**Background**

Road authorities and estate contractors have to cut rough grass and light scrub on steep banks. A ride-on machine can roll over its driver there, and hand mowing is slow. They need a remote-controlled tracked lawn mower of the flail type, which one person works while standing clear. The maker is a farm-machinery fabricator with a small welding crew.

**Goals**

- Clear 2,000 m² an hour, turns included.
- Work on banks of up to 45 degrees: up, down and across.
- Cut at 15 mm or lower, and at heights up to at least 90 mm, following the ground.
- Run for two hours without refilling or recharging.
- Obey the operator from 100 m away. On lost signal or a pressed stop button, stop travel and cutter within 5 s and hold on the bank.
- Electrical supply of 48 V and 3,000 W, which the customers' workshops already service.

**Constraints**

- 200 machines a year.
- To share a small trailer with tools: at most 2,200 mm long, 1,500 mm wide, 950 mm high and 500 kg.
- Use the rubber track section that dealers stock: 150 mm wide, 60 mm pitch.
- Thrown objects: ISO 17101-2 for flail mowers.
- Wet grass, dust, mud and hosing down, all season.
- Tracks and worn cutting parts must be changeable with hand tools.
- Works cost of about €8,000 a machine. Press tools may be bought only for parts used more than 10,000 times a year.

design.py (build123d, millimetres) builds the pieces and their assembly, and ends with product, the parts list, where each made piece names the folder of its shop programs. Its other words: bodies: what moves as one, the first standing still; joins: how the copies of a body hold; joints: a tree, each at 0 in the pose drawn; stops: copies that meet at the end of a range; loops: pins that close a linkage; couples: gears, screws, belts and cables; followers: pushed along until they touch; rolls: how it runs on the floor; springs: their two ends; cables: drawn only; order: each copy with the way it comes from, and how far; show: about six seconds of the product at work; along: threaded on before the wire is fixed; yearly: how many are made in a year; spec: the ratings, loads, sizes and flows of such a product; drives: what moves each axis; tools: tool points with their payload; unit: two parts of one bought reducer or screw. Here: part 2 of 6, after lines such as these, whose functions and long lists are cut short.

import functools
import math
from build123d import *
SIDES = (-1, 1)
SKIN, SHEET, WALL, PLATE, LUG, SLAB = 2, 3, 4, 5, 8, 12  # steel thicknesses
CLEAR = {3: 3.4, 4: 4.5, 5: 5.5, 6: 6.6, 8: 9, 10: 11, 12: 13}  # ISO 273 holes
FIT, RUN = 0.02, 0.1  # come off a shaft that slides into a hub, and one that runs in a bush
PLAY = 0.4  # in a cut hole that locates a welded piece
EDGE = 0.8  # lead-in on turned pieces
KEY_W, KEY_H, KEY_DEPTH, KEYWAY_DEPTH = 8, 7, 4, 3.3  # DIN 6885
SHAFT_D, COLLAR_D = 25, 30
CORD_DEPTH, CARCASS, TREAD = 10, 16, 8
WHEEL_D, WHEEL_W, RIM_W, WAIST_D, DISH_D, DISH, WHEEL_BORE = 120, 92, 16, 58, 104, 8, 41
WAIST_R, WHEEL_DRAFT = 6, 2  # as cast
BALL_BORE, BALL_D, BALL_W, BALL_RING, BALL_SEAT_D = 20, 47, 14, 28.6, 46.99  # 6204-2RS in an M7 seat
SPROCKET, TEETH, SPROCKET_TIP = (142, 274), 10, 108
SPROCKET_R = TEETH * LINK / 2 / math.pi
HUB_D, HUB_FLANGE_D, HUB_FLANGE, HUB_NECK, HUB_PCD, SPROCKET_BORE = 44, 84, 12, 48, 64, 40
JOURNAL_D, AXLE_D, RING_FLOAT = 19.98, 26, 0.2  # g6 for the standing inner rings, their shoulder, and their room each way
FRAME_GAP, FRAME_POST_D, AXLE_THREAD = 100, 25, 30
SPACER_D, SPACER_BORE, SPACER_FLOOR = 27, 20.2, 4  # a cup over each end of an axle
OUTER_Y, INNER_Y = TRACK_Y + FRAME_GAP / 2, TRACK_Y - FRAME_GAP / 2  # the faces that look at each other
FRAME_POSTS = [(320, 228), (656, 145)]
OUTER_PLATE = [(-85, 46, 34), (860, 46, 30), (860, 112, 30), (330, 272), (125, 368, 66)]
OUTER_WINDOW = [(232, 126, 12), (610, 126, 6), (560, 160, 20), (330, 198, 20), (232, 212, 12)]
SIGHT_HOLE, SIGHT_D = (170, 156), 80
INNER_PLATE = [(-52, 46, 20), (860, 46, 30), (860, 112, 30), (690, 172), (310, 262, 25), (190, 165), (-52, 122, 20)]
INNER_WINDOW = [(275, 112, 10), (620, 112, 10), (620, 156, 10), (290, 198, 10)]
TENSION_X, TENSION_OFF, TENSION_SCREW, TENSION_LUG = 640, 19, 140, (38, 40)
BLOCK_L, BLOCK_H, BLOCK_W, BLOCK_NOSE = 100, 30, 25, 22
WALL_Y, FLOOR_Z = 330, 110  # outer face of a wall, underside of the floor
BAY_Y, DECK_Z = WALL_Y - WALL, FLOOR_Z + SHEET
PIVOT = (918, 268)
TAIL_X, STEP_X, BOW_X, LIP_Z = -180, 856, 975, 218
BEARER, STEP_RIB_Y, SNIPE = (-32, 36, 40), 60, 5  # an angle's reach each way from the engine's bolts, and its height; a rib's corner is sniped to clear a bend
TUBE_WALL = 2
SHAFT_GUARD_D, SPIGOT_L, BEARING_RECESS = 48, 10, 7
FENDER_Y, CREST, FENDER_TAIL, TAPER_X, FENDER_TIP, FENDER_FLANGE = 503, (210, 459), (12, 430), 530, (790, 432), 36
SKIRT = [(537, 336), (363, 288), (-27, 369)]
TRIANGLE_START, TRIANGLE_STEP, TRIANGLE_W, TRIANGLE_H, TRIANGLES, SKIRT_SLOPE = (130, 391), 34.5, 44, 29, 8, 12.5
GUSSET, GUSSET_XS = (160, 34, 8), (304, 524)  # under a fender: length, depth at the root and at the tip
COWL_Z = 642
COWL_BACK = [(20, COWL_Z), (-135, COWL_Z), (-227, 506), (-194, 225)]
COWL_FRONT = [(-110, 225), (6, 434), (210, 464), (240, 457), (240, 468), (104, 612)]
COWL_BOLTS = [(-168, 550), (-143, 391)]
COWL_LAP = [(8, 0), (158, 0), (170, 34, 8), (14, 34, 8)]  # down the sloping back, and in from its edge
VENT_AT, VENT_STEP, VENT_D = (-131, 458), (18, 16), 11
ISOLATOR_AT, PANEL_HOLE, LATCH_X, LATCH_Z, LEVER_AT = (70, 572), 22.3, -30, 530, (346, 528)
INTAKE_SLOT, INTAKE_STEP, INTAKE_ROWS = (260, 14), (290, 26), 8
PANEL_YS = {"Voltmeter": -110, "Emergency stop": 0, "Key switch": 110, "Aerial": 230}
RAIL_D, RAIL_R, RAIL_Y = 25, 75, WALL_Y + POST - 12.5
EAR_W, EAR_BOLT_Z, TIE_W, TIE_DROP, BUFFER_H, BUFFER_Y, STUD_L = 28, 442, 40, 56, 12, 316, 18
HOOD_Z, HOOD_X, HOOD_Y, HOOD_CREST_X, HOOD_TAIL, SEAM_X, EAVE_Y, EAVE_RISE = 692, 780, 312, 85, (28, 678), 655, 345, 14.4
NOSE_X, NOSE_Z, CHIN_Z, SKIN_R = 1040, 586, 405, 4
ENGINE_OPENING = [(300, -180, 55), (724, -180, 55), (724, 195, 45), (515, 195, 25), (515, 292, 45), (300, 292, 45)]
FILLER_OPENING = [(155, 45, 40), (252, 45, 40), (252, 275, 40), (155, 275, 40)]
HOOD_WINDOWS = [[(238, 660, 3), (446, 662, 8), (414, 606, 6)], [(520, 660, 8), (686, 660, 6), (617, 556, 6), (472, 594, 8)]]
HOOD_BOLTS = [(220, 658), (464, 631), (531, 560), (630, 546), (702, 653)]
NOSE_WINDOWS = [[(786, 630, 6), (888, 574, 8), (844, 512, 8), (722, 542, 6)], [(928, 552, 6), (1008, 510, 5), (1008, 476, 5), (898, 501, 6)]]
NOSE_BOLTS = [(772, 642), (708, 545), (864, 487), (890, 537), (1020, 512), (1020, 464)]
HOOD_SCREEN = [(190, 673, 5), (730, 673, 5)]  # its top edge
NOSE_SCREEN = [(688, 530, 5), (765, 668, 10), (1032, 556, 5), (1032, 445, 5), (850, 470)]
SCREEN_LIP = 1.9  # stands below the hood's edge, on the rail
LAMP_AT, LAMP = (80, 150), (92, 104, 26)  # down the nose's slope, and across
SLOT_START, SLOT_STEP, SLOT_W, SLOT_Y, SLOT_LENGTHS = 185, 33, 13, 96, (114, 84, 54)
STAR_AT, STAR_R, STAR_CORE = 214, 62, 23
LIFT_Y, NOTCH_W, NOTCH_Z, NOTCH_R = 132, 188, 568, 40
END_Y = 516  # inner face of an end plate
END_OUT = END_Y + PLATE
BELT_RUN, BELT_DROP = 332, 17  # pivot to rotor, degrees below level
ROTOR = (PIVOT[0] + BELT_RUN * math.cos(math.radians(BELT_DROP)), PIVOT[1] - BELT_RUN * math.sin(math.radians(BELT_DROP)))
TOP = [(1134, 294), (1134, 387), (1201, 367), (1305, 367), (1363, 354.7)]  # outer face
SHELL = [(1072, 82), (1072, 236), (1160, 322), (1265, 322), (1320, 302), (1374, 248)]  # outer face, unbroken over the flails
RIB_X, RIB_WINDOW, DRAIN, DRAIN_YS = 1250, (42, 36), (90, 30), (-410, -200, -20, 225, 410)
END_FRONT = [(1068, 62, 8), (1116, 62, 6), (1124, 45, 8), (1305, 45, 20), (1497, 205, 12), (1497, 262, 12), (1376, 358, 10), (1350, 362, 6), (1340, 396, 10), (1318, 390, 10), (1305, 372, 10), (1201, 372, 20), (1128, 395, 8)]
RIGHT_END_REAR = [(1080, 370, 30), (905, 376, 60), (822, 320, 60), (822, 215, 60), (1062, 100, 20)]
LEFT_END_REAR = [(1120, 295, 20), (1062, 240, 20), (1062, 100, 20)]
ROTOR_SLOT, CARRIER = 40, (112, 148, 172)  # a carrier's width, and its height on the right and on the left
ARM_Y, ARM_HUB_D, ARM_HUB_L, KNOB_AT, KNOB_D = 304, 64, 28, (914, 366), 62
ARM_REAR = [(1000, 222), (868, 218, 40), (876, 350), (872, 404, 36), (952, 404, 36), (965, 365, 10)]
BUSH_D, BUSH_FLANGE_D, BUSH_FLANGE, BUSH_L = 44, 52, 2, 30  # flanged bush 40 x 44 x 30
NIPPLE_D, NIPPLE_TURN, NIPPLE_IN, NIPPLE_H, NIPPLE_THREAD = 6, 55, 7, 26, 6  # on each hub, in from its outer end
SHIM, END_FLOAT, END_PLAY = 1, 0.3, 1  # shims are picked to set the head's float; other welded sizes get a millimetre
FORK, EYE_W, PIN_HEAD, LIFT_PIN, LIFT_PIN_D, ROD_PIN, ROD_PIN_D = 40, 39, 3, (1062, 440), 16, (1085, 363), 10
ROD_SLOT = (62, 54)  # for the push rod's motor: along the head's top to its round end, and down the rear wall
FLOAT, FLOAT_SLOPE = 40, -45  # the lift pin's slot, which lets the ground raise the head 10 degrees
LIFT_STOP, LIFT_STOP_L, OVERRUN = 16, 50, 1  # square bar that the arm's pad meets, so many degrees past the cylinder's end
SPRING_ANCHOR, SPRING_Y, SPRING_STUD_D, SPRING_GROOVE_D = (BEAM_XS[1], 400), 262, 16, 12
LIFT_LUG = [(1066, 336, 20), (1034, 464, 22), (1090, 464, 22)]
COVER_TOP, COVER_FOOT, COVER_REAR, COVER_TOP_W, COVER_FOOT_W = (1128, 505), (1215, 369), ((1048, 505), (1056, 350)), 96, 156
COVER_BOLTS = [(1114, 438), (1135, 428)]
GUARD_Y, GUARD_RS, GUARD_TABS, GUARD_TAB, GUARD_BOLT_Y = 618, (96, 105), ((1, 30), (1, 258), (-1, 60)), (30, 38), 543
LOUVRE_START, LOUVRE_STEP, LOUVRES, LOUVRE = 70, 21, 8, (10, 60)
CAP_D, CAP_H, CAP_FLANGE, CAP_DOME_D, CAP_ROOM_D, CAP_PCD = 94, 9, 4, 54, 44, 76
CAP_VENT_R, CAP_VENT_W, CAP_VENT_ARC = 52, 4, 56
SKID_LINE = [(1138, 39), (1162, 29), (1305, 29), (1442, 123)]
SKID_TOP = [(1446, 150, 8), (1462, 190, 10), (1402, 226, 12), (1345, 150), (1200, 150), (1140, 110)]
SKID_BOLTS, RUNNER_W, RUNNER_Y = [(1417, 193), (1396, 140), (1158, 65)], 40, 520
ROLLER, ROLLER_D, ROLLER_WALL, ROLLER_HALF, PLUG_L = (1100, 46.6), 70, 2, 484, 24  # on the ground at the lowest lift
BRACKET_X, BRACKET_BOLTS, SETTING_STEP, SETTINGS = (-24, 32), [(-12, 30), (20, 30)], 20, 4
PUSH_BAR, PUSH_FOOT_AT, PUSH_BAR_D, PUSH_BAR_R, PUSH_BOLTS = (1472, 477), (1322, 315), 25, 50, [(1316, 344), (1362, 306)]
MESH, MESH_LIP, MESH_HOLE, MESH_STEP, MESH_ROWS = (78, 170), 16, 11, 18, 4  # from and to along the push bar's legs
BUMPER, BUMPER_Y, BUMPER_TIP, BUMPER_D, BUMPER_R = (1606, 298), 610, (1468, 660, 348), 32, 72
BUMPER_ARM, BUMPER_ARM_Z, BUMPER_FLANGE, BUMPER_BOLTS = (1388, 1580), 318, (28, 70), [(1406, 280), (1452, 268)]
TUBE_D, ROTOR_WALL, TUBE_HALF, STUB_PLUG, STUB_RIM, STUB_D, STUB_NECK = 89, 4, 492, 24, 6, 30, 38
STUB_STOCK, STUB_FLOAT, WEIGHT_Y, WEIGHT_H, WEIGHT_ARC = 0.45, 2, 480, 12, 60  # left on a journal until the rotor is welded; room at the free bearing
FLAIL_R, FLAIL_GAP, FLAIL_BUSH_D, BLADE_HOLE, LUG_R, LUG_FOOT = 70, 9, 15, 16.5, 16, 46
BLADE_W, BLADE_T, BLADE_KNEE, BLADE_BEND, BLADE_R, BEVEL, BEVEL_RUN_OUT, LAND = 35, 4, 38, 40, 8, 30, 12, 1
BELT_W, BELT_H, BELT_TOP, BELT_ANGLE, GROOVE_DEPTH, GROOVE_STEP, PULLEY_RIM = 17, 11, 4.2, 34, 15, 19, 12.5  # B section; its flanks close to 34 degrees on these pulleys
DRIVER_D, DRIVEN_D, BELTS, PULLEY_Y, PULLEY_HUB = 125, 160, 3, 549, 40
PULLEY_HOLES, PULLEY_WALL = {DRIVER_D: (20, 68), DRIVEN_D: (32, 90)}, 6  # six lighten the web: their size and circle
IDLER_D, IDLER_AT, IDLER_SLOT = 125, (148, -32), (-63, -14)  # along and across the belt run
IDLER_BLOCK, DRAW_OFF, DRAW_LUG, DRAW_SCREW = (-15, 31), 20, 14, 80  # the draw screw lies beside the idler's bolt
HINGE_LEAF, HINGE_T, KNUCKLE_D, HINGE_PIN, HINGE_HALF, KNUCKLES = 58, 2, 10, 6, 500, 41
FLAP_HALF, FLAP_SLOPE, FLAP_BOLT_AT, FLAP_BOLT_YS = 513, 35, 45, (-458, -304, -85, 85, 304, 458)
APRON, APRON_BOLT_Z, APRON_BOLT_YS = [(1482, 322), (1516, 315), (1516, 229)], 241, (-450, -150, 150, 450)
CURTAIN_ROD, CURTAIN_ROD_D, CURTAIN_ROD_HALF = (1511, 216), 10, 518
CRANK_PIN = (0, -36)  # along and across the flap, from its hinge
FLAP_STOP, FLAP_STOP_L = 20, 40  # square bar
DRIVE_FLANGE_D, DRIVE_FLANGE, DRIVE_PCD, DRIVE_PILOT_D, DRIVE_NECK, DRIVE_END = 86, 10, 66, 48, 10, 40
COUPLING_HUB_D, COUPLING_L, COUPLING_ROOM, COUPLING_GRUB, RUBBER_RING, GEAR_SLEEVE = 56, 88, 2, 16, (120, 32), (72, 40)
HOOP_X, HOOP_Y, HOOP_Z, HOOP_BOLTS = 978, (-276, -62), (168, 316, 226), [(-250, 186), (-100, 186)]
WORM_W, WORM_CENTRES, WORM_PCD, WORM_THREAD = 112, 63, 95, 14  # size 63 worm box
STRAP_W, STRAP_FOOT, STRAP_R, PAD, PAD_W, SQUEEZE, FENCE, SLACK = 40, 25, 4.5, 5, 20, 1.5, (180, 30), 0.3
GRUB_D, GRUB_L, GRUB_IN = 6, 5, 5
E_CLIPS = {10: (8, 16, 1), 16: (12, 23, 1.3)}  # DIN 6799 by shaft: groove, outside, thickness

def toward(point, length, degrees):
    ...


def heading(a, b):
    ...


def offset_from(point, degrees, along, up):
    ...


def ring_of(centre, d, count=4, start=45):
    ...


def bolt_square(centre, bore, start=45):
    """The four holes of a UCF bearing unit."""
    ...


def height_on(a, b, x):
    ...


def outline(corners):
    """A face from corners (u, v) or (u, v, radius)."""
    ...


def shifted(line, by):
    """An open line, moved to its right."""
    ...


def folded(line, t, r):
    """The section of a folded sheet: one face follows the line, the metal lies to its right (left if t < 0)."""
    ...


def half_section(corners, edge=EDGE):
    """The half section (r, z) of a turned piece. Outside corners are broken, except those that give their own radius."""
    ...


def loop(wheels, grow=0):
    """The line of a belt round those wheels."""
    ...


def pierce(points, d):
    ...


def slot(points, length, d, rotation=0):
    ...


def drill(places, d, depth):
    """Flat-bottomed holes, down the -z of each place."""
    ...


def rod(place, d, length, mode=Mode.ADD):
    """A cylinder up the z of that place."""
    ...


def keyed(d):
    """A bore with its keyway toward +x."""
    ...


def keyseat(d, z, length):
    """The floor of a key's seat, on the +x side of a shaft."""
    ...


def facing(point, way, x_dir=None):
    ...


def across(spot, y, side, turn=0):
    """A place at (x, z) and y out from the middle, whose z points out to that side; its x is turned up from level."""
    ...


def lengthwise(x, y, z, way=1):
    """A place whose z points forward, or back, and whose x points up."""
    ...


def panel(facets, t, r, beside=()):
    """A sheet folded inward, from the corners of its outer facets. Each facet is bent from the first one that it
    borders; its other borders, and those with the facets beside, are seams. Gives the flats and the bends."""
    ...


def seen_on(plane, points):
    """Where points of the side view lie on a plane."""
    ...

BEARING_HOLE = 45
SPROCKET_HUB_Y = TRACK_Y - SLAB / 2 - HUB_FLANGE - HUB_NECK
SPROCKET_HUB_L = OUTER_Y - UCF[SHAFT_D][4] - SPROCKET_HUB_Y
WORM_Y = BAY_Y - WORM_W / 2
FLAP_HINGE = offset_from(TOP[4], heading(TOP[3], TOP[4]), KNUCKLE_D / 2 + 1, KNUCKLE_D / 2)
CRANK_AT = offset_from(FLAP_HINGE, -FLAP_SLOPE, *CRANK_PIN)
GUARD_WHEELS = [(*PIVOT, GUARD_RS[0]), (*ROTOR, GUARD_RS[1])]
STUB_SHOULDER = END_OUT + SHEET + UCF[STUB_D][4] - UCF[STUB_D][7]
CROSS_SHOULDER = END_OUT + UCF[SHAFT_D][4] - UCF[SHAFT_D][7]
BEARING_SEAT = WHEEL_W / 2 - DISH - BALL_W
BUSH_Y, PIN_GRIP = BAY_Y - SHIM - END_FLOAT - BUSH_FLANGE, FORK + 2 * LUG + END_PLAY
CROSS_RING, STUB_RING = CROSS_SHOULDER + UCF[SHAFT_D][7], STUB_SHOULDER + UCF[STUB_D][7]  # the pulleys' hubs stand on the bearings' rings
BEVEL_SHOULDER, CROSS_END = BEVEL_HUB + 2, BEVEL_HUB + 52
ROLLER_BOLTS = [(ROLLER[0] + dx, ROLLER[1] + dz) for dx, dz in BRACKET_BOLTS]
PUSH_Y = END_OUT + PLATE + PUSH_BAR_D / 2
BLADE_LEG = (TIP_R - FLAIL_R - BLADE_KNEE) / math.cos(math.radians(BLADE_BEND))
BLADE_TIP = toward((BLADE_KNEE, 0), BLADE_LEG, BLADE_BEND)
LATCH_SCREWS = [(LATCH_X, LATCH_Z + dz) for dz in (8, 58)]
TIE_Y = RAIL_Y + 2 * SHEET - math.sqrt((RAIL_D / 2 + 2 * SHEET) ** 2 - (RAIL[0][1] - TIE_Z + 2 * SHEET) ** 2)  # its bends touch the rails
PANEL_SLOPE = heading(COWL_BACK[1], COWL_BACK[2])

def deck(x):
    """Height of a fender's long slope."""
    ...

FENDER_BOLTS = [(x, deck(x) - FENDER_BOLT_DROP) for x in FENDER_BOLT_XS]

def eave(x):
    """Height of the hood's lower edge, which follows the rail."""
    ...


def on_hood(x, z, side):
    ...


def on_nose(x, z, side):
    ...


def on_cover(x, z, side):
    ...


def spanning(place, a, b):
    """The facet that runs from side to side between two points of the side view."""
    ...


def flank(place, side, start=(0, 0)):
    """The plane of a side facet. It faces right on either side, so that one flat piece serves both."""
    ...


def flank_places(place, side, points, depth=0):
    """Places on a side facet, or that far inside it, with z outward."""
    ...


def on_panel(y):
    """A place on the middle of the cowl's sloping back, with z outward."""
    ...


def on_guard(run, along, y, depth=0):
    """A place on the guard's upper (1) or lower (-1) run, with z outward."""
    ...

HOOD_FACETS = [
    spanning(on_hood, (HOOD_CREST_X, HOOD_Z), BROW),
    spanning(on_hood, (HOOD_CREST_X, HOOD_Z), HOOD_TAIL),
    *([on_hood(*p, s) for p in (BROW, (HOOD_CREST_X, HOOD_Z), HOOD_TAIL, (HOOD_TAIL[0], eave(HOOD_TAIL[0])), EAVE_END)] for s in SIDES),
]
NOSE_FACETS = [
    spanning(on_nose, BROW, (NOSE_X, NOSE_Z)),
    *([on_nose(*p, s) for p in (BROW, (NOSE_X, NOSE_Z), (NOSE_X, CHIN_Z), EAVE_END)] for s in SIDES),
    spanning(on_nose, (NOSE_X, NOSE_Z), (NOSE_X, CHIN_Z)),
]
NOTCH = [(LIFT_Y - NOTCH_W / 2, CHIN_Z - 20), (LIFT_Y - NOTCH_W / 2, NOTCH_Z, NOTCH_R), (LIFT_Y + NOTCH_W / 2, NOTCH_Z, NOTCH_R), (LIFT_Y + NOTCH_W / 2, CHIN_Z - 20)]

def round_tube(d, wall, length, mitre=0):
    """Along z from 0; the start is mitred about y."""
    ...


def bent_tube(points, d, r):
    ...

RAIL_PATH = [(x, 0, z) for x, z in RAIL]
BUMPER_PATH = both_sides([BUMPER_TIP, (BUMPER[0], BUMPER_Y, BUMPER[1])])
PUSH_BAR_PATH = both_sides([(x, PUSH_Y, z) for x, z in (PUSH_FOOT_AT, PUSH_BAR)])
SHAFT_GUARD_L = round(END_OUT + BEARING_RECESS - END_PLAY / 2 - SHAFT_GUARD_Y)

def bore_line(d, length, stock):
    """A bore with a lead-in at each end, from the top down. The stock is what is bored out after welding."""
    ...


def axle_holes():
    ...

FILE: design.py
def make_inner_plate():
    with BuildPart() as plate:
        with BuildSketch(Plane.XZ):
            add(outline(INNER_PLATE))
            add(outline(INNER_WINDOW), mode=Mode.SUBTRACT)
            axle_holes()
        extrude(amount=PLATE / 2, both=True)
    return plate.part


def make_outer_plate():
    with BuildPart() as plate:
        with BuildSketch(Plane.XZ):
            add(outline(OUTER_PLATE))
            add(outline(OUTER_WINDOW), mode=Mode.SUBTRACT)
            axle_holes()
            pierce([SIGHT_HOLE], SIGHT_D)
            pierce([SPROCKET], BEARING_HOLE)
            pierce(bolt_square(SPROCKET, SHAFT_D, 0), CLEAR[10])
            pierce(FRAME_POSTS, CLEAR[12])
        extrude(amount=PLATE / 2, both=True)
    return plate.part


def make_frame_post():
    r, tap = FRAME_POST_D / 2, FRAME_GAP - AXLE_THREAD
    with BuildPart() as post:
        revolve(half_section([(0, 0), (r, 0), (r, FRAME_GAP), (6, FRAME_GAP), (6, tap), (0, tap)]))
    return post.part


def make_tension_lug():
    w, h = TENSION_LUG
    with BuildPart() as lug:
        with BuildSketch(Plane.YZ):
            add(outline([(-TENSION_OFF, -h / 2), (w - TENSION_OFF, -h / 2, 12), (w - TENSION_OFF, h / 2, 12), (-TENSION_OFF, h / 2)]))
            pierce([(0, 0)], 12)
        extrude(amount=SLAB)
    return lug.part


def make_tension_block():
    with BuildPart() as block:
        with BuildSketch():
            with Locations((BLOCK_NOSE - BLOCK_L / 2, 0)):
                Rectangle(BLOCK_L, BLOCK_H)
            pierce([(0, 0)], CLEAR[12])
        extrude(amount=BLOCK_W)
    return block.part


def wheel_waist(r):
    """The cored face of a rim, from the waist out to that radius."""
    return [(q, WHEEL_W / 2 - RIM_W - (WHEEL_D / 2 - q) * math.tan(math.radians(WHEEL_DRAFT)), *more) for q, *more in ((WAIST_D / 2, WAIST_R), (r, 0))]


def make_road_wheel():
    """Twin rims straddle the track's guide lugs; the seats take 6204 bearings."""
    face = WHEEL_W / 2
    outside = [*wheel_waist(WHEEL_D / 2), (WHEEL_D / 2, face)]
    inside = [(DISH_D / 2, face), (DISH_D / 2, face - DISH), (BALL_SEAT_D / 2, face - DISH), (BALL_SEAT_D / 2, face - DISH - BALL_W), (WHEEL_BORE / 2, face - DISH - BALL_W)]
    with BuildPart() as wheel:
        revolve(half_section(outside + inside + [(r, -z, *more) for r, z, *more in (outside + inside)[::-1]]))
    return wheel.part


def make_axle():
    tip = FRAME_GAP / 2 - SPACER_FLOOR
    end = [(0, tip - AXLE_THREAD), (6, tip - AXLE_THREAD), (6, tip), (JOURNAL_D / 2, tip), (JOURNAL_D / 2, BEARING_SEAT - RING_FLOAT), (AXLE_D / 2, BEARING_SEAT - RING_FLOAT)]
    with BuildPart() as axle:
        revolve(half_section(end + [(r, -z) for r, z in end[::-1]]))
    return axle.part


def sleeve(bore, d, length, edge=0.5):
    with BuildPart() as ring:
        revolve(half_section([(bore / 2, 0), (d / 2, 0), (d / 2, length), (bore / 2, length)], edge))
    return ring.part


def make_wheel_spacer():
    """Its floor is clamped between axle and track plate, and bridges the take-up slot; its rim keeps the bearing."""
    length = (FRAME_GAP - WHEEL_W) / 2 + DISH - RING_FLOAT
    depth, hole = length - SPACER_FLOOR, CLEAR[12] / 2
    with BuildPart() as cup:
        revolve(half_section([(SPACER_BORE / 2, 0), (SPACER_D / 2, 0), (SPACER_D / 2, length), (hole, length), (hole, depth, 0), (SPACER_BORE / 2, depth)], 0.5))
    return cup.part


def make_sprocket():
    root = SPROCKET_R - CORD_DEPTH - 0.1
    with BuildPart() as sprocket:
        with BuildSketch():
            Circle(root)
            with PolarLocations(0, TEETH):
                add(outline([(root - 4, -13), (SPROCKET_TIP, -6, 4), (SPROCKET_TIP, 6, 4), (root - 4, 13)]))
            pierce([(0, 0)], SPROCKET_BORE + 0.3)
            pierce(ring_of((0, 0), 124, TEETH // 2, 18), 22)
        extrude(amount=SLAB)
        drill([(*p, SLAB) for p in ring_of((0, 0), HUB_PCD)], CLEAR[8], SLAB)
    return sprocket.part


def make_sprocket_hub():
    face = HUB_NECK + HUB_FLANGE
    with BuildPart() as hub:
        revolve(half_section([(SHAFT_D / 2, 0), (HUB_D / 2, 0), (HUB_D / 2, HUB_NECK), (HUB_FLANGE_D / 2, HUB_NECK), (HUB_FLANGE_D / 2, face), (SPROCKET_BORE / 2, face), (SPROCKET_BORE / 2, SPROCKET_HUB_L), (SHAFT_D / 2, SPROCKET_HUB_L)]))
        extrude(keyed(SHAFT_D), amount=SPROCKET_HUB_L, mode=Mode.SUBTRACT)
        drill([(*p, face) for p in ring_of((0, 0), HUB_PCD)], 8, HUB_FLANGE)
        drill([lengthwise(HUB_D / 2, 0, HUB_NECK / 2)], GRUB_D, (HUB_D - SHAFT_D) / 2)  # a grub screw holds the key down
    return hub.part


def collared_shaft(start, collar, end, seats, tapped=False):
    """Two 25 mm ends on a collar, with keyseats (z, length); the far end may be tapped M10."""
    r = SHAFT_D / 2 - FIT / 2
    tip = [(5, end), (5, end - AXLE_THREAD), (0, end - AXLE_THREAD)] if tapped else [(0, end)]
    with BuildPart() as shaft:
        revolve(half_section([(0, start), (r, start), (r, collar[0]), (COLLAR_D / 2, collar[0]), (COLLAR_D / 2, collar[1]), (r, collar[1]), (r, end), *tip]))
        for z, length in seats:
            extrude(keyseat(SHAFT_D, z, length), amount=KEY_H, mode=Mode.SUBTRACT)
    return shaft.part


SPROCKET_SEATS = [(WORM_Y, 90), (SPROCKET_HUB_Y + SPROCKET_HUB_L / 2, 70)]
CROSS_SEATS = [(CROSS_END + 20, 32), (CROSS_RING + PULLEY_HUB / 2, 32)]
DRIVE_SEATS = [(DRIVE_FLANGE + DRIVE_NECK + DRIVE_END / 2, 32)]
STUB_SEATS = [(STUB_RING + PULLEY_HUB / 2, 32)]


def make_sprocket_shaft():
    """z is the distance from the machine's middle."""
    return collared_shaft(BAY_Y - WORM_W + 2, (BAY_Y, SPROCKET_HUB_Y), OUTER_Y - 2, SPROCKET_SEATS)


# ---------------------------------------------------------------- covers


def fender(side):
    at = lambda x, y, z: (x, side * y, z)
    tip_x, tip_y = FENDER_TIP
    crest_in, crest_out, taper = at(CREST[0], WALL_Y, CREST[1]), at(CREST[0], FENDER_Y, CREST[1]), at(TAPER_X, FENDER_Y, deck(TAPER_X))
    tip_in, tip_out, tail_out = at(tip_x, WALL_Y, deck(tip_x)), at(tip_x, tip_y, deck(tip_x)), at(FENDER_TAIL[0], FENDER_Y, FENDER_TAIL[1])
    below = lambda p: (p[0], p[1], p[2] - FENDER_FLANGE - 2)
    facets = [
        [crest_in, crest_out, taper, tip_out, tip_in],
        [crest_in, crest_out, tail_out, at(FENDER_TAIL[0], WALL_Y, FENDER_TAIL[1])],
        [taper, crest_out, tail_out, *(at(x, FENDER_Y, z) for x, z in [*SKIRT[:0:-1], below(taper)[::2]])],
        [taper, tip_out, below(tip_out), below(taper)],
        [crest_in, tip_in, below(tip_in), below(crest_in)],
    ]
    with BuildPart() as sheet:
        add(panel(facets, SKIN, SKIN_R))
        with BuildSketch(Plane.XZ.offset(-side * FENDER_Y)):
            for k in range(TRIANGLES):
                up = TRIANGLE_H / 2 * (-1) ** k
                corners = ((-TRIANGLE_W / 2, -up), (TRIANGLE_W / 2, -up), (0, up))
                add(outline([(*offset_from(TRIANGLE_START, -SKIRT_SLOPE, k * TRIANGLE_STEP + u, v), 1.5) for u, v in corners]))
        extrude(amount=SKIN, both=True, mode=Mode.SUBTRACT)
        drill([across(p, WALL_Y + SKIN, side) for p in FENDER_BOLTS], CLEAR[8], SKIN)
    return sheet.part


def make_right_fender():
    return fender(-1)


def make_left_fender():
    return fender(1)


def make_fender_gusset():
    """x runs out from the fender's flange, y down from its deck."""
    length, root, tip = GUSSET
    with BuildPart() as gusset:
        with BuildSketch():
            add(outline([(SNIPE, 0), (length, 0), (length, tip), (0, root), (0, SNIPE)]))
        extrude(amount=SHEET / 2, both=True)
    return gusset.part


def cowl_side(isolator):
    with BuildPart() as sheet:
        with BuildSketch(Plane.XZ):
            add(outline([COWL_BACK[0], *((*p, SKIN_R + SKIN) for p in COWL_BACK[1:3]), COWL_BACK[3], *COWL_FRONT]))
            with Locations(VENT_AT):
                with GridLocations(*VENT_STEP, 5, 4):
                    Circle(VENT_D / 2, mode=Mode.SUBTRACT)
            pierce(COWL_BOLTS, CLEAR[8])
            pierce(LATCH_SCREWS, CLEAR[5])
            if isolator:
                pierce([ISOLATOR_AT], PANEL_HOLE)
        extrude(amount=SKIN / 2, both=True)
    return sheet.part


def make_right_cowl_side():
    return cowl_side(True)


def make_left_cowl_side():
    return cowl_side(False)


def make_cowl_lap():
    """Laps the side along the sloping back, and takes the upper bolt."""
    with BuildPart() as lap:
        with BuildSketch(Plane.XZ):
            add(outline([(*offset_from(COWL_BACK[1], PANEL_SLOPE, along, inward), *r) for along, inward, *r in COWL_LAP]))
            pierce(COWL_BOLTS[:1], CLEAR[8])
        extrude(amount=SKIN / 2, both=True)
    return lap.part


def make_cowl_back():
    with BuildPart() as sheet:
        with BuildSketch(Plane.XZ):
            add(folded(COWL_BACK, -SKIN, SKIN_R))
        extrude(amount=WALL_Y, both=True)
        drill([on_panel(y) for y in PANEL_YS.values()], PANEL_HOLE, SKIN)  # 22 mm pilot devices
        drill([(LATCH_X, s * BUFFER_Y, COWL_Z) for s in SIDES], CLEAR[6], SKIN)
        (x, z), fall = (sum(v) / 2 for v in zip(*COWL_BACK[2:])), toward((0, 0), 1, heading(*COWL_BACK[2:]) - 90)
        with BuildSketch(Plane(origin=(x, 0, z), x_dir=(0, 1, 0), z_dir=(fall[0], 0, fall[1]))):  # the engine's cooling air
            with GridLocations(*INTAKE_STEP, 2, INTAKE_ROWS):
                SlotOverall(*INTAKE_SLOT)
        extrude(amount=-SKIN, mode=Mode.SUBTRACT)
    return sheet.part


def side_cuts(place, side, windows, bolts):
    plane = flank(place, side)
    with BuildSketch(plane) as cuts:
        for window in windows:
            add(outline(seen_on(plane, window)))
        with Locations(*seen_on(plane, bolts)):
            Circle(CLEAR[8] / 2)
    return cuts.sketch


def make_hood():
    with BuildPart() as hood:
        add(panel(HOOD_FACETS, SKIN, SKIN_R, beside=NOSE_FACETS[:3]))
        with BuildSketch(Plane.XY.offset(HOOD_Z)):
            add([outline(ENGINE_OPENING), outline(FILLER_OPENING)])
        extrude(amount=-SKIN, mode=Mode.SUBTRACT)
        for side in SIDES:
            extrude(side_cuts(on_hood, side, HOOD_WINDOWS, HOOD_BOLTS), amount=SKIN + 1, both=True, mode=Mode.SUBTRACT)
    return hood.part


def make_nose():
    slope = Vector(NOSE_X - HOOD_X, 0, NOSE_Z - HOOD_Z)
    with BuildPart() as nose:
        add(panel(NOSE_FACETS, SKIN, SKIN_R, beside=HOOD_FACETS))
        with BuildSketch(Plane(origin=(HOOD_X, 0, HOOD_Z), x_dir=slope, z_dir=slope.cross(Vector(0, 1, 0)))):
            with Locations(*((LAMP_AT[0], s * LAMP_AT[1]) for s in SIDES)):
                RectangleRounded(*LAMP)
            for k, length in enumerate(SLOT_LENGTHS):
                with Locations(*((SLOT_START + k * SLOT_STEP, s * (SLOT_Y + length / 2)) for s in SIDES)):
                    RectangleRounded(SLOT_W, length, 3)
            add(outline([(*toward((STAR_AT, 0), (STAR_R, STAR_CORE)[k % 2], 180 + 36 * k), 1.2) for k in range(10)]))
        extrude(amount=-SKIN, mode=Mode.SUBTRACT)
        with BuildSketch(Plane.YZ.offset(NOSE_X)):
            add(outline(NOTCH))
        extrude(amount=-SKIN, mode=Mode.SUBTRACT)
        for side in SIDES:
            extrude(side_cuts(on_nose, side, NOSE_WINDOWS, NOSE_BOLTS), amount=SKIN + 1, both=True, mode=Mode.SUBTRACT)
    return nose.part


def screen(place, corners, bolts):
    plane = flank(place, -1)
    with BuildPart() as sheet:
        with BuildSketch():
            add(outline(seen_on(plane, corners)))
            pierce(seen_on(plane, bolts), CLEAR[8])
        extrude(amount=SKIN / 2, both=True)
    return sheet.part


def make_hood_screen():
    """Backs the side windows and carries the hood on the rail."""
    return screen(on_hood, HOOD_SCREEN + [(x, eave(x) - SCREEN_LIP) for x in (SEAM_X - 16, HOOD_SCREEN[0][0])], HOOD_BOLTS)


def make_nose_screen():
    return screen(on_nose, NOSE_SCREEN, NOSE_BOLTS)


def make_rail():
    return bent_tube(RAIL_PATH, RAIL_D, RAIL_R)


def make_rail_ear():
    with BuildPart() as ear:
        with BuildSketch(Plane.XZ):
            with Locations((0, 14)):
                RectangleRounded(EAR_W, 56, 8)
            pierce([(0, 0)], CLEAR[8])
        extrude(amount=SHEET / 2, both=True)
    return ear.part


def make_rail_tie():
    """Joins the rails' rear ends, rests on two buffers, and hangs a tongue down on each side for the catches."""
    with BuildPart() as tie:
        with BuildSketch(Plane.YZ):
            add(folded([(-TIE_Y, -TIE_DROP), (-TIE_Y, 0), (TIE_Y, 0), (TIE_Y, -TIE_DROP)], SHEET, SHEET))
        extrude(amount=TIE_W / 2, both=True)
    return tie.part


# ---------------------------------------------------------------- head housing


def end_plate(rear):
    with BuildPart() as plate:
        with BuildSketch(Plane.XZ):
            add(outline(END_FRONT + rear))
            slot([(ROTOR[0], ROTOR[1] - 100)], 200 + ROTOR_SLOT, ROTOR_SLOT, 90)  # the rotor goes in from below
            pierce(bolt_square(ROTOR, STUB_D) + SKID_BOLTS + ROLLER_BOLTS, CLEAR[10])
            pierce(PUSH_BOLTS + BUMPER_BOLTS, CLEAR[8])
            if rear is RIGHT_END_REAR:
                pierce([PIVOT], SHAFT_GUARD_D + 2 * PLAY)
                pierce(bolt_square(PIVOT, SHAFT_D), CLEAR[10])
                slot([offset_from(PIVOT, -BELT_DROP, IDLER_AT[0], sum(IDLER_SLOT) / 2)], IDLER_SLOT[1] - IDLER_SLOT[0] + CLEAR[12], CLEAR[12], 90 - BELT_DROP)
        extrude(amount=PLATE / 2, both=True)
    return plate.part


def make_right_end_plate():
    return end_plate(RIGHT_END_REAR)


def make_left_end_plate():
    return end_plate(LEFT_END_REAR)


def make_rotor_shell():
    """Its front lip turns down between the flails and the flap's push rod."""
    with BuildPart() as shell:
        with BuildSketch(Plane.XZ):
            add(folded(SHELL, SHEET, SHEET))
        extrude(amount=END_Y, both=True)
    return shell.part


def make_head_rib():
    """Closes the box between shell and top, except round the push rod's tube."""
    low, high = SHELL[2][1], TOP[2][1] - SHEET
    with BuildPart() as rib:
        with BuildSketch(Plane.YZ):
            with Locations((0, (low + high) / 2)):
                Rectangle(2 * END_Y, high - low)
            with Locations((LIFT_Y, low)):
                Rectangle(*RIB_WINDOW, align=(Align.CENTER, Align.MIN), mode=Mode.SUBTRACT)
        extrude(amount=SKIN)
    return rib.part


def square_bar(size, length):
    with BuildPart() as bar:
        with BuildSketch():
            Rectangle(size, size)
        extrude(amount=length)
    return bar.part


def make_flap_stop():
    return square_bar(FLAP_STOP, FLAP_STOP_L)


def make_lift_stop():
    return square_bar(LIFT_STOP, LIFT_STOP_L)


def make_head_top():
    wall_foot = (TOP[0][0], height_on(SHELL[1], SHELL[2], TOP[0][0] + SHEET) + 0.05)
    with BuildPart() as top:
        with BuildSketch(Plane.XZ):
            add(folded([wall_foot, *TOP[1:]], SHEET, SHEET))
        extrude(amount=END_Y, both=True)
        with BuildSketch(Pos(TOP[1][0], LIFT_Y, TOP[1][1]) * Rot(0, -heading(TOP[1], TOP[2]), 0)):  # the push rod's motor stands in this slot
            SlotOverall(2 * ROD_SLOT[0], FORK)
        extrude(amount=15, both=True, mode=Mode.SUBTRACT)
        with Locations((TOP[1][0], LIFT_Y, TOP[1][1] - ROD_SLOT[1] / 2)):
            Box(20, FORK, ROD_SLOT[1], mode=Mode.SUBTRACT)
        with BuildSketch(Plane.YZ.offset(wall_foot[0])):  # the box drains and is hosed out here
            with Locations(*((y, wall_foot[1]) for y in DRAIN_YS)):
                RectangleRounded(DRAIN[0], 2 * DRAIN[1], 12)
        extrude(amount=SHEET, mode=Mode.SUBTRACT)
    return top.part


def make_lift_arm():
    knee = (TOP[0][0], height_on(SHELL[1], SHELL[2], TOP[0][0]))
    with BuildPart() as arm:
        with BuildSketch(Plane.XZ):
            add(outline([(TOP[0][0], ARM_REAR[-1][1]), knee, SHELL[1], (SHELL[1][0], ARM_REAR[0][1] - 12), *ARM_REAR]))
            pierce([PIVOT], ARM_HUB_D + PLAY / 2)
            pierce([(1030, 305)], 56)
            pierce([KNOB_AT], SPRING_STUD_D + PLAY / 2)
        extrude(amount=LUG / 2, both=True)
    return arm.part


def make_arm_hub(stock=0):
    with BuildPart() as hub:
        revolve(half_section([*bore_line(BUSH_D, ARM_HUB_L, stock), (ARM_HUB_D / 2, 0), (ARM_HUB_D / 2, ARM_HUB_L)]))
        if not stock:
            drill([lengthwise(ARM_HUB_D / 2, 0, ARM_HUB_L - NIPPLE_IN)], NIPPLE_D, ARM_HUB_D / 2)
    return hub.part


def make_arm_knob():
    """The round pad on the arm's horn, which doubles it round the spring's stud."""
    with BuildPart() as knob:
        with BuildSketch():
            Circle(KNOB_D / 2)
            pierce([(0, 0)], SPRING_STUD_D + PLAY / 2)
        extrude(amount=LUG)
    return knob.part


def make_shaft_guard():
    """Lies round the cross shaft, between the trunnion's spigot and the bearing unit."""
    return round_tube(SHAFT_GUARD_D, TUBE_WALL, SHAFT_GUARD_L)


def make_lift_lug():
    toe = toward(TOP[2], 12, heading(TOP[2], TOP[1]))
    with BuildPart() as lug:
        with BuildSketch(Plane.XZ):
            add(outline([*LIFT_LUG, (toe[0], toe[1] + 8), toe, TOP[1], (TOP[1][0], SHELL[2][1] - 8)]))
            slot([toward(LIFT_PIN, FLOAT / 2, FLOAT_SLOPE)], FLOAT + LIFT_PIN_D, LIFT_PIN_D + SLACK, FLOAT_SLOPE)
            pierce([ROD_PIN], ROD_PIN_D)
        extrude(amount=LUG / 2, both=True)
    return lug.part


def make_cover_bracket():
    plane = flank(on_cover, -1)
    feet = [(x, height_on(TOP[1], TOP[2], x) + (SKIN + LUG) * abs(plane.z_dir.Z) + 0.05) for x in (1176, 1142)]  # its lower edge stands on the head
    with BuildPart() as bracket:
        with BuildSketch():
            add(outline(seen_on(plane, [*feet, (1101, 426, 5), (1101, 452, 8), (1146, 446, 10)])))
            pierce(seen_on(plane, COVER_BOLTS), 6)
        extrude(amount=LUG / 2, both=True)
    return bracket.part


def make_lift_cover():
    gap = 2.5
    over_head = [(TOP[1][0] - gap, COVER_REAR[1][1]), (TOP[1][0] - gap, TOP[1][1] + gap + 1), (TOP[2][0], COVER_FOOT[1] + 1)]
    facets = [
        spanning(on_cover, COVER_FOOT, COVER_TOP),
        spanning(on_cover, COVER_TOP, COVER_REAR[0]),
        *([on_cover(*p, s) for p in (COVER_FOOT, COVER_TOP, *COVER_REAR, *over_head)] for s in SIDES),
    ]
    with BuildPart() as cover:
        add(panel(facets, SKIN, SKIN))
        drill([at for s in SIDES for at in flank_places(on_cover, s, COVER_BOLTS)], CLEAR[6], SKIN + 0.5)
    return cover.part


def make_guard_tab():
    w, length = GUARD_TAB
    with BuildPart() as tab:
        with BuildSketch():
            root = GUARD_BOLT_Y - END_OUT
            add(outline([(root, -w / 2), (root, w / 2), (root - length, w / 2, 6), (root - length, -w / 2, 6)]))
            pierce([(0, 0)], 8)
        extrude(amount=-LUG)
    return tab.part


def make_guard_band():
    with BuildPart() as band:
        with BuildSketch(Plane.XZ.offset(END_OUT + 0.5)):
            add(Face(loop(GUARD_WHEELS)))
            add(Face(loop(GUARD_WHEELS, -SKIN)), mode=Mode.SUBTRACT)
        extrude(amount=GUARD_Y - END_OUT - 0.5)
        with Locations(on_guard(-1, BELT_RUN / 2, GUARD_Y)):  # the welded seam
            Box(2 * GUARD_Y, 0.3, 4 * SKIN, mode=Mode.SUBTRACT)
        with BuildSketch(*(on_guard(1, LOUVRE_START + k * LOUVRE_STEP, GUARD_Y - 48) for k in range(LOUVRES))):
            SlotOverall(*LOUVRE[::-1])
        extrude(amount=-SKIN, mode=Mode.SUBTRACT)
        drill([on_guard(*tab, GUARD_BOLT_Y) for tab in GUARD_TABS], CLEAR[8], SKIN)
    return band.part


def make_guard_face():
    with BuildPart() as face:
        with BuildSketch(Plane.XZ):
            add(Face(loop(GUARD_WHEELS)))
            pierce([PIVOT, ROTOR], CAP_ROOM_D)
            pierce(ring_of(PIVOT, CAP_PCD) + ring_of(ROTOR, CAP_PCD), CLEAR[4])
            with Locations(PIVOT, ROTOR), PolarLocations(0, 4):
                SlotArc(Edge.make_circle(CAP_VENT_R, start_angle=-CAP_VENT_ARC / 2, end_angle=CAP_VENT_ARC / 2), CAP_VENT_W, mode=Mode.SUBTRACT)
        extrude(amount=SKIN)
    return face.part


def make_guard_cap():
    """Closes the hole in which a pulley's end bolt turns."""
    room = CAP_H - 3
    with BuildPart() as cap:
        revolve(half_section([(0, room), (CAP_ROOM_D / 2, room), (CAP_ROOM_D / 2, 0), (CAP_D / 2, 0), (CAP_D / 2, CAP_FLANGE), (CAP_DOME_D / 2, CAP_FLANGE), (CAP_DOME_D / 2 - 3, CAP_H), (0, CAP_H)]))
        drill([(*p, CAP_FLANGE) for p in ring_of((0, 0), CAP_PCD)], CLEAR[4], CAP_FLANGE)
    return cap.part


def bearing_carrier(h):
    """Shuts the slot that the rotor goes in by, at most down to the skid's round edge."""
    w = CARRIER[0]
    with BuildPart() as carrier:
        with BuildSketch(Plane.XZ):
            add(outline([(-w / 2, w / 2, 14), (w / 2, w / 2, 14), (w / 2, -w / 2, 14), (ROTOR_SLOT * 0.7, w / 2 - h, 6), (-ROTOR_SLOT * 0.7, w / 2 - h, 6), (-w / 2, -w / 2, 14)]))
            Circle(GUARD_RS[1] + 3 - END_PLAY, mode=Mode.INTERSECT)
            pierce([(0, 0)], STUB_NECK + 3)
            pierce(bolt_square((0, 0), STUB_D), CLEAR[10])
        extrude(amount=SHEET / 2, both=True)
    return carrier.part


def make_right_carrier():
    """Ends inside the belt guard, which shuts the rest of the slot."""
    return bearing_carrier(CARRIER[1])


def make_left_carrier():
    return bearing_carrier(CARRIER[2])


def make_skid_plate():
    sole = shifted(SKID_LINE, -PLATE)
    with BuildPart() as skid:
        with BuildSketch(Plane.XZ):
            add(outline([sole[0], *((*p, 2 * PLATE) for p in sole[1:3]), sole[3], *SKID_TOP]))
            add(Face(loop(GUARD_WHEELS, 3)), mode=Mode.SUBTRACT)
            pierce(SKID_BOLTS, CLEAR[10])
        extrude(amount=PLATE / 2, both=True)
    return skid.part


def make_skid_runner():
    with BuildPart() as runner:
        with BuildSketch(Plane.XZ):
            add(folded(SKID_LINE, -PLATE, 2 * PLATE))
        extrude(amount=RUNNER_W / 2, both=True)
    return runner.part


def make_roller_tube():
    return round_tube(ROLLER_D, ROLLER_WALL, 2 * (ROLLER_HALF - 4))


def make_roller_end():
    """Welded into the tube; the seat takes a 6204 bearing."""
    r, bore = (ROLLER_D - PLAY) / 2 - ROLLER_WALL, WHEEL_BORE / 2
    with BuildPart() as end:
        revolve(half_section([(bore, -PLUG_L), (r, -PLUG_L), (r, -4), (ROLLER_D / 2, -4), (ROLLER_D / 2, 0), (BALL_SEAT_D / 2, 0), (BALL_SEAT_D / 2, -BALL_W), (bore, -BALL_W)]))
    return end.part


def make_roller_stub():
    """The bearing slides on it, to take up the welded head's width."""
    reach = END_Y - LUG - ROLLER_HALF
    with BuildPart() as stub:
        revolve(half_section([(0, -BALL_W), (JOURNAL_D / 2, -BALL_W), (JOURNAL_D / 2, END_PLAY / 2), (13.5, END_PLAY / 2), (13.5, reach), (6, reach), (6, reach - AXLE_THREAD), (0, reach - AXLE_THREAD)]))
    return stub.part


def make_roller_bracket():
    """About the roller's axis. Each row of tapped holes sets the roller lower, and the cut higher."""
    (rear, front), top = BRACKET_X, BRACKET_BOLTS[0][1] + (SETTINGS - 1) * SETTING_STEP + 14
    with BuildPart() as bracket:
        with BuildSketch(Plane.XZ):
            add(outline([(rear, -20, 18), (20, -20, 16), (front, 14, 20), (front, top, 10), (rear, top, 10)]))
            pierce([(0, 0)], CLEAR[12])
            pierce([(dx, dz + k * SETTING_STEP) for dx, dz in BRACKET_BOLTS for k in range(SETTINGS)], 10)
        extrude(amount=LUG / 2, both=True)
    return bracket.part

def make_push_bar():
    return bent_tube(PUSH_BAR_PATH, PUSH_BAR_D, PUSH_BAR_R)


def make_push_screen():
    """Perforated, between the push bar's legs; x runs up them. A lip stiffens its upper edge."""
    (low, high), half = MESH, PUSH_Y - PUSH_BAR_D / 2
    count = int(2 * half / MESH_STEP) - 1
    with BuildPart() as sheet:
        with BuildSketch(Plane.XZ):
            add(folded([(low, -SKIN / 2), (high, -SKIN / 2), (high, MESH_LIP)], -SKIN, SKIN))
        extrude(amount=half, both=True)
        with BuildSketch():
            for row in range(MESH_ROWS):
                with Locations((low + (row + 0.8) * MESH_STEP, 0)):
                    with GridLocations(0, MESH_STEP, 1, count - row % 2):
                        Circle(MESH_HOLE / 2)
        extrude(amount=SKIN, both=True, mode=Mode.SUBTRACT)
    return sheet.part


def make_push_bar_foot():
    with BuildPart() as foot:
        with BuildSketch(Plane.XZ):
            SlotCenterPoint(tuple(sum(v) / 2 for v in zip(*PUSH_BOLTS)), PUSH_BOLTS[0], 36)
            pierce(PUSH_BOLTS, CLEAR[8])
        extrude(amount=PLATE / 2, both=True)
    return foot.part


def make_bumper():
    return bent_tube(BUMPER_PATH, BUMPER_D, BUMPER_R)


def bumper_arm(side):
    (rear, front), (x, z), (flange, taper), under = BUMPER_ARM, BUMPER, BUMPER_FLANGE, BUMPER_ARM_Z - 2 * WALL
    with BuildPart() as arm:
        with BuildSketch(Plane.YZ.offset(rear)):
            add(folded([(0, under - 1), (0, BUMPER_ARM_Z), (side * flange, BUMPER_ARM_Z)], side * WALL, WALL))
        extrude(amount=front - rear)
        with BuildSketch(Plane.XY.offset(BUMPER_ARM_Z)):
            add(outline([(front - taper, side * flange), (front, side * flange), (front, side * flange / 2)]))
        extrude(amount=-WALL, mode=Mode.SUBTRACT)
        with BuildSketch(Plane.XZ):
            add(outline([(rear, under - 1), (rear, 258, 8), (1480, 246, 20), (x - 10, z - 14), (x - 10, under - 1)]))
            pierce([BUMPER], BUMPER_D + 0.1)
            pierce(BUMPER_BOLTS, CLEAR[8])
        extrude(amount=-side * WALL)
    return arm.part


def make_right_bumper_arm():
    return bumper_arm(-1)


def make_left_bumper_arm():
    return bumper_arm(1)


def pin(d):
    """A headed pin through two lugs, grooved for an E-clip."""
    (groove, _, t), r, grip = E_CLIPS[d], d / 2 - 0.1, PIN_GRIP
    with BuildPart() as made:
        revolve(half_section([(0, PIN_HEAD), (r + 3.1, PIN_HEAD), (r + 3.1, 0), (r, 0), (r, -grip, 0), (groove / 2, -grip), (groove / 2, -grip - t - 0.1), (r, -grip - t - 0.1, 0), (r, -grip - 5), (0, -grip - 5)], 0.6))
    return made.part


def make_lift_pin():
    return pin(LIFT_PIN_D)


def make_push_rod_pin():
    return pin(ROD_PIN_D)


# ---------------------------------------------------------------- rotor and its drive


def make_rotor_tube():
    return round_tube(TUBE_D, ROTOR_WALL, 2 * TUBE_HALF)


def stub(shoulder, end, seats, stock):
    """z is the distance from the machine's middle. The rim sheds grass before the bearing; the tapped hole is also the centre that the rotor is ground on."""
    plug, rim, r = (TUBE_D - PLAY) / 2 - ROTOR_WALL, TUBE_HALF + STUB_RIM, STUB_D / 2 - FIT / 2
    journal = [(STUB_NECK / 2, shoulder), (r + stock, shoulder), (r + stock, end - EDGE - stock), (r - EDGE, end), (5, end), (5, end - AXLE_THREAD), (0, end - AXLE_THREAD)]
    with BuildPart() as made:
        revolve(half_section([(0, TUBE_HALF - STUB_PLUG), (plug, TUBE_HALF - STUB_PLUG), (plug, TUBE_HALF), (TUBE_D / 2, TUBE_HALF), (TUBE_D / 2, rim), (STUB_NECK / 2, rim), *journal]))
        for z, length in seats:
            extrude(keyseat(STUB_D, z, length), amount=KEY_H, mode=Mode.SUBTRACT)
    return made.part


DRIVEN_JOURNAL, FREE_JOURNAL = (STUB_SHOULDER, STUB_RING + PULLEY_HUB - END_PLAY), (STUB_SHOULDER - STUB_FLOAT, STUB_RING + STUB_FLOAT)


def make_driven_stub(stock=0):
    return stub(*DRIVEN_JOURNAL, STUB_SEATS, stock)


def make_free_stub(stock=0):
    return stub(*FREE_JOURNAL, [], stock)


def make_balance_weight():
    """Two at each end of the tube. Opposite, as here, they cancel; they are moved round until the rotor runs true, and welded there."""
    with BuildPart() as weight:
        with BuildSketch():
            Circle(TUBE_D / 2 + WEIGHT_H)
            Circle(TUBE_D / 2, mode=Mode.SUBTRACT)
            add(outline([(0, 0), *(toward((0, 0), TUBE_D, s * WEIGHT_ARC / 2) for s in SIDES)]), mode=Mode.INTERSECT)
        extrude(amount=LUG / 2, both=True)
    return weight.part


def make_flail_lug():
    """About the flail's bolt; x points away from the rotor's axis."""
    foot = math.sqrt(TUBE_D**2 - LUG_FOOT**2) / 2 - FLAIL_R
    with BuildPart() as lug:
        with BuildSketch():
            add(outline([(foot - 1, -LUG_FOOT / 2), (LUG_R, -LUG_R + 1, LUG_R - 2), (LUG_R, LUG_R - 1, LUG_R - 2), (foot - 1, LUG_FOOT / 2)]))
            pierce([(-FLAIL_R, 0)], TUBE_D)
            pierce([(0, 0)], 10.5)
        extrude(amount=PLATE)
    return lug.part


def make_blade_blank():
    with BuildPart() as blank:
        with BuildSketch(Plane.XZ):
            add(folded([(0, 0), (BLADE_KNEE, 0), BLADE_TIP], -BLADE_T, BLADE_R))
        extrude(amount=BLADE_W / 2, both=True)
        rod(Location(), BLADE_W, BLADE_T)
        drill([(0, 0, BLADE_T)], BLADE_HOLE, BLADE_T)
    return blank.part


def make_blade():
    """Half of a Y flail, about its bush; both edges of the leg are bevelled, so that it can be turned round."""
    depth = BLADE_T - LAND
    reach = depth / math.tan(math.radians(BEVEL))
    with BuildPart() as blade:
        add(make_blade_blank())
        with BuildSketch(Pos(BLADE_TIP[0], 0, BLADE_TIP[1]) * Rot(0, -BLADE_BEND, 0) * Location(Plane.YZ)):
            for s in SIDES:
                add(outline([(s * (BLADE_W / 2 - 2 * reach), -depth), (s * BLADE_W / 2, depth), (s * BLADE_W / 2, -depth)]))
        extrude(amount=-BLADE_LEG - BEVEL_RUN_OUT, mode=Mode.SUBTRACT)
    return blade.part


def pulley(pitch_d, bore, grooves, hub=None):
    """B-section grooves (ISO 4183). The rim starts at z = 0; where a hub starts further in, both faces are dished."""
    r, width, flank_in = pitch_d / 2 + BELT_TOP, 2 * PULLEY_RIM + (grooves - 1) * GROOVE_STEP, GROOVE_DEPTH * math.tan(math.radians(BELT_ANGLE / 2))
    rim = [p for k in range(grooves) for z in [PULLEY_RIM + k * GROOVE_STEP] for p in ((r, z - BELT_W / 2), (r - GROOVE_DEPTH, z - BELT_W / 2 + flank_in), (r - GROOVE_DEPTH, z + BELT_W / 2 - flank_in), (r, z + BELT_W / 2))]
    (hole, circle), dish = PULLEY_HOLES[pitch_d], r - GROOVE_DEPTH - PULLEY_WALL
    inside = [(dish, width), (dish, hub + PULLEY_HUB), (bore / 2, hub + PULLEY_HUB), (bore / 2, hub), (dish, hub), (dish, 0)] if hub else [(bore / 2, width), (bore / 2, 0)]
    with BuildPart() as made:
        revolve(half_section([(r, 0), *rim, (r, width), *inside]))
        extrude(keyed(bore), amount=width, mode=Mode.SUBTRACT)
        drill([(*p, width) for p in ring_of((0, 0), circle, 6, 30)], hole, width)
    return made.part


def make_driving_pulley():
    return pulley(DRIVER_D, SHAFT_D, BELTS, CROSS_RING - PULLEY_Y)


def make_rotor_pulley():
    return pulley(DRIVEN_D, STUB_D, BELTS, STUB_RING - PULLEY_Y)


def make_generator_pulley():
    return pulley(DRIVER_D, SHAFT_D, 1)


def make_idler_spacer():
    """Carries the idler, and is drawn along the slot by its screw; x runs along the belts."""
    with BuildPart() as block:
        with BuildSketch():
            with Locations((sum(IDLER_BLOCK) / 2, 0)):
                Rectangle(IDLER_BLOCK[1] - IDLER_BLOCK[0], BLOCK_H)
            pierce([(0, 0)], CLEAR[12])
        extrude(amount=BLOCK_W)
        drill([across((DRAW_OFF, BLOCK_W / 2), BLOCK_H / 2, 1)], 10, BLOCK_H)
    return block.part


def make_idler_lug():
    """About the draw screw's head; x points away from the end plate."""
    with BuildPart() as lug:
        with BuildSketch():
            add(outline([(-BLOCK_W / 2, -20), (BLOCK_W / 2, -12, 6), (BLOCK_W / 2, 12, 6), (-BLOCK_W / 2, 20)]))
            pierce([(0, 0)], CLEAR[10])
        extrude(amount=-LUG)
    return lug.part


def make_cross_shaft():
    """z is the distance to the right of the machine's middle."""
    return collared_shaft(CROSS_END, (BEVEL_SHOULDER + COUPLING_L + 2 * COUPLING_ROOM, CROSS_SHOULDER), CROSS_RING + PULLEY_HUB - END_PLAY, CROSS_SEATS, tapped=True)


def make_drive_shaft():
    """About the face that is bolted to the clutch's output; it is hollow over the crankshaft's end bolt."""
    pilot, neck, r = (DRIVE_PILOT_D - 2 * FIT) / 2, DRIVE_FLANGE + DRIVE_NECK, SHAFT_D / 2 - FIT / 2
    flange = [(0, 7), (13, 7), (13, -3), (pilot, -3), (pilot, 0), (DRIVE_FLANGE_D / 2, 0), (DRIVE_FLANGE_D / 2, DRIVE_FLANGE), (20, DRIVE_FLANGE), (20, neck)]
    with BuildPart() as shaft:
        revolve(half_section([*flange, (r, neck), (r, neck + DRIVE_END), (0, neck + DRIVE_END)]))
        extrude(keyseat(SHAFT_D, *DRIVE_SEATS[0]), amount=KEY_H, mode=Mode.SUBTRACT)
        drill([(*p, DRIVE_FLANGE) for p in ring_of((0, 0), DRIVE_PCD)], CLEAR[8], DRIVE_FLANGE)
    return shaft.part


def make_coupling_guard():
    """Perforated; it arches over the cross shaft and its coupling, from the floor's step."""
    (foot, top, hem), (outer, inner), rear = HOOP_Z, HOOP_Y, STEP_X - SHEET
    with BuildPart() as guard:
        with BuildSketch(Plane.XZ.offset(-inner)):
            add(folded([(rear, foot), (rear, top), (HOOP_X, top), (HOOP_X, hem)], -SKIN, SKIN_R))
        extrude(amount=inner - outer)
        with BuildSketch(Plane.XY.offset(top)):
            with Locations(((rear + HOOP_X) / 2, sum(HOOP_Y) / 2)):
                with GridLocations(14, 14, 7, 15):
                    Circle(4)
        extrude(amount=SKIN, mode=Mode.SUBTRACT)
        drill([lengthwise(rear, *p) for p in HOOP_BOLTS], CLEAR[8], SKIN)
    return guard.part


# ---------------------------------------------------------------- flap


def on_flap(along, up=0):
    return offset_from(FLAP_HINGE, -FLAP_SLOPE, along, up)


FLAP_LIP_X = APRON[1][0] - SKIN
FLAP_LINE = [on_flap(8), (FLAP_LIP_X, height_on(on_flap(0), on_flap(1), FLAP_LIP_X)), (FLAP_LIP_X, APRON[2][1])]
FLAP_UP = (math.sin(math.radians(FLAP_SLOPE)), 0, math.cos(math.radians(FLAP_SLOPE)))
FLAP_BOLTS = [facing((x, y, z), FLAP_UP) for x, z in [on_flap(FLAP_BOLT_AT)] for y in FLAP_BOLT_YS]
APRON_BOLTS = [lengthwise(APRON[1][0], y, APRON_BOLT_Z) for y in APRON_BOLT_YS]


def make_flap():
    with BuildPart() as flap:
        with BuildSketch(Plane.XZ):
            add(folded(FLAP_LINE, SHEET, SHEET))
        extrude(amount=FLAP_HALF, both=True)
        drill(FLAP_BOLTS, CLEAR[8], SHEET)
        drill(APRON_BOLTS, CLEAR[6], SKIN + SHEET)
    return flap.part


def make_apron():
    with BuildPart() as apron:
        with BuildSketch(Plane.XZ):
            add(folded(APRON, SKIN, SKIN_R))
        extrude(amount=FLAP_HALF, both=True)
        drill(APRON_BOLTS, CLEAR[6], SKIN)
    return apron.part


def make_flap_cheek():
    (x, z), inner = CURTAIN_ROD, shifted(FLAP_LINE, SHEET)
    with BuildPart() as cheek:
        with BuildSketch(Plane.XZ):
            add(outline([on_flap(100, -SHEET), (*inner[1], SHEET + 1), (inner[2][0], z + 12), (x + 14, z + 12, 8), (x + 14, z - 14, 12), (x - 22, z - 14, 12), on_flap(100, -16)]))
            pierce([CURTAIN_ROD], CURTAIN_ROD_D + PLAY)
        extrude(amount=SHEET / 2, both=True)
    return cheek.part


def make_flap_crank():
    (u, v), root = CRANK_PIN, HINGE_LEAF + 6
    with BuildPart() as crank:
        with BuildSketch(Plane.XZ):
            add(outline([on_flap(root, -SHEET), on_flap(root + 50, -SHEET), on_flap(root + 50, -14), (*on_flap(u - 16, v - 20), 12), (*on_flap(u - 14, v + 13), 10), on_flap(root, -12)]))
            pierce([CRANK_AT], ROD_PIN_D)
        extrude(amount=LUG / 2, both=True)
    return crank.part
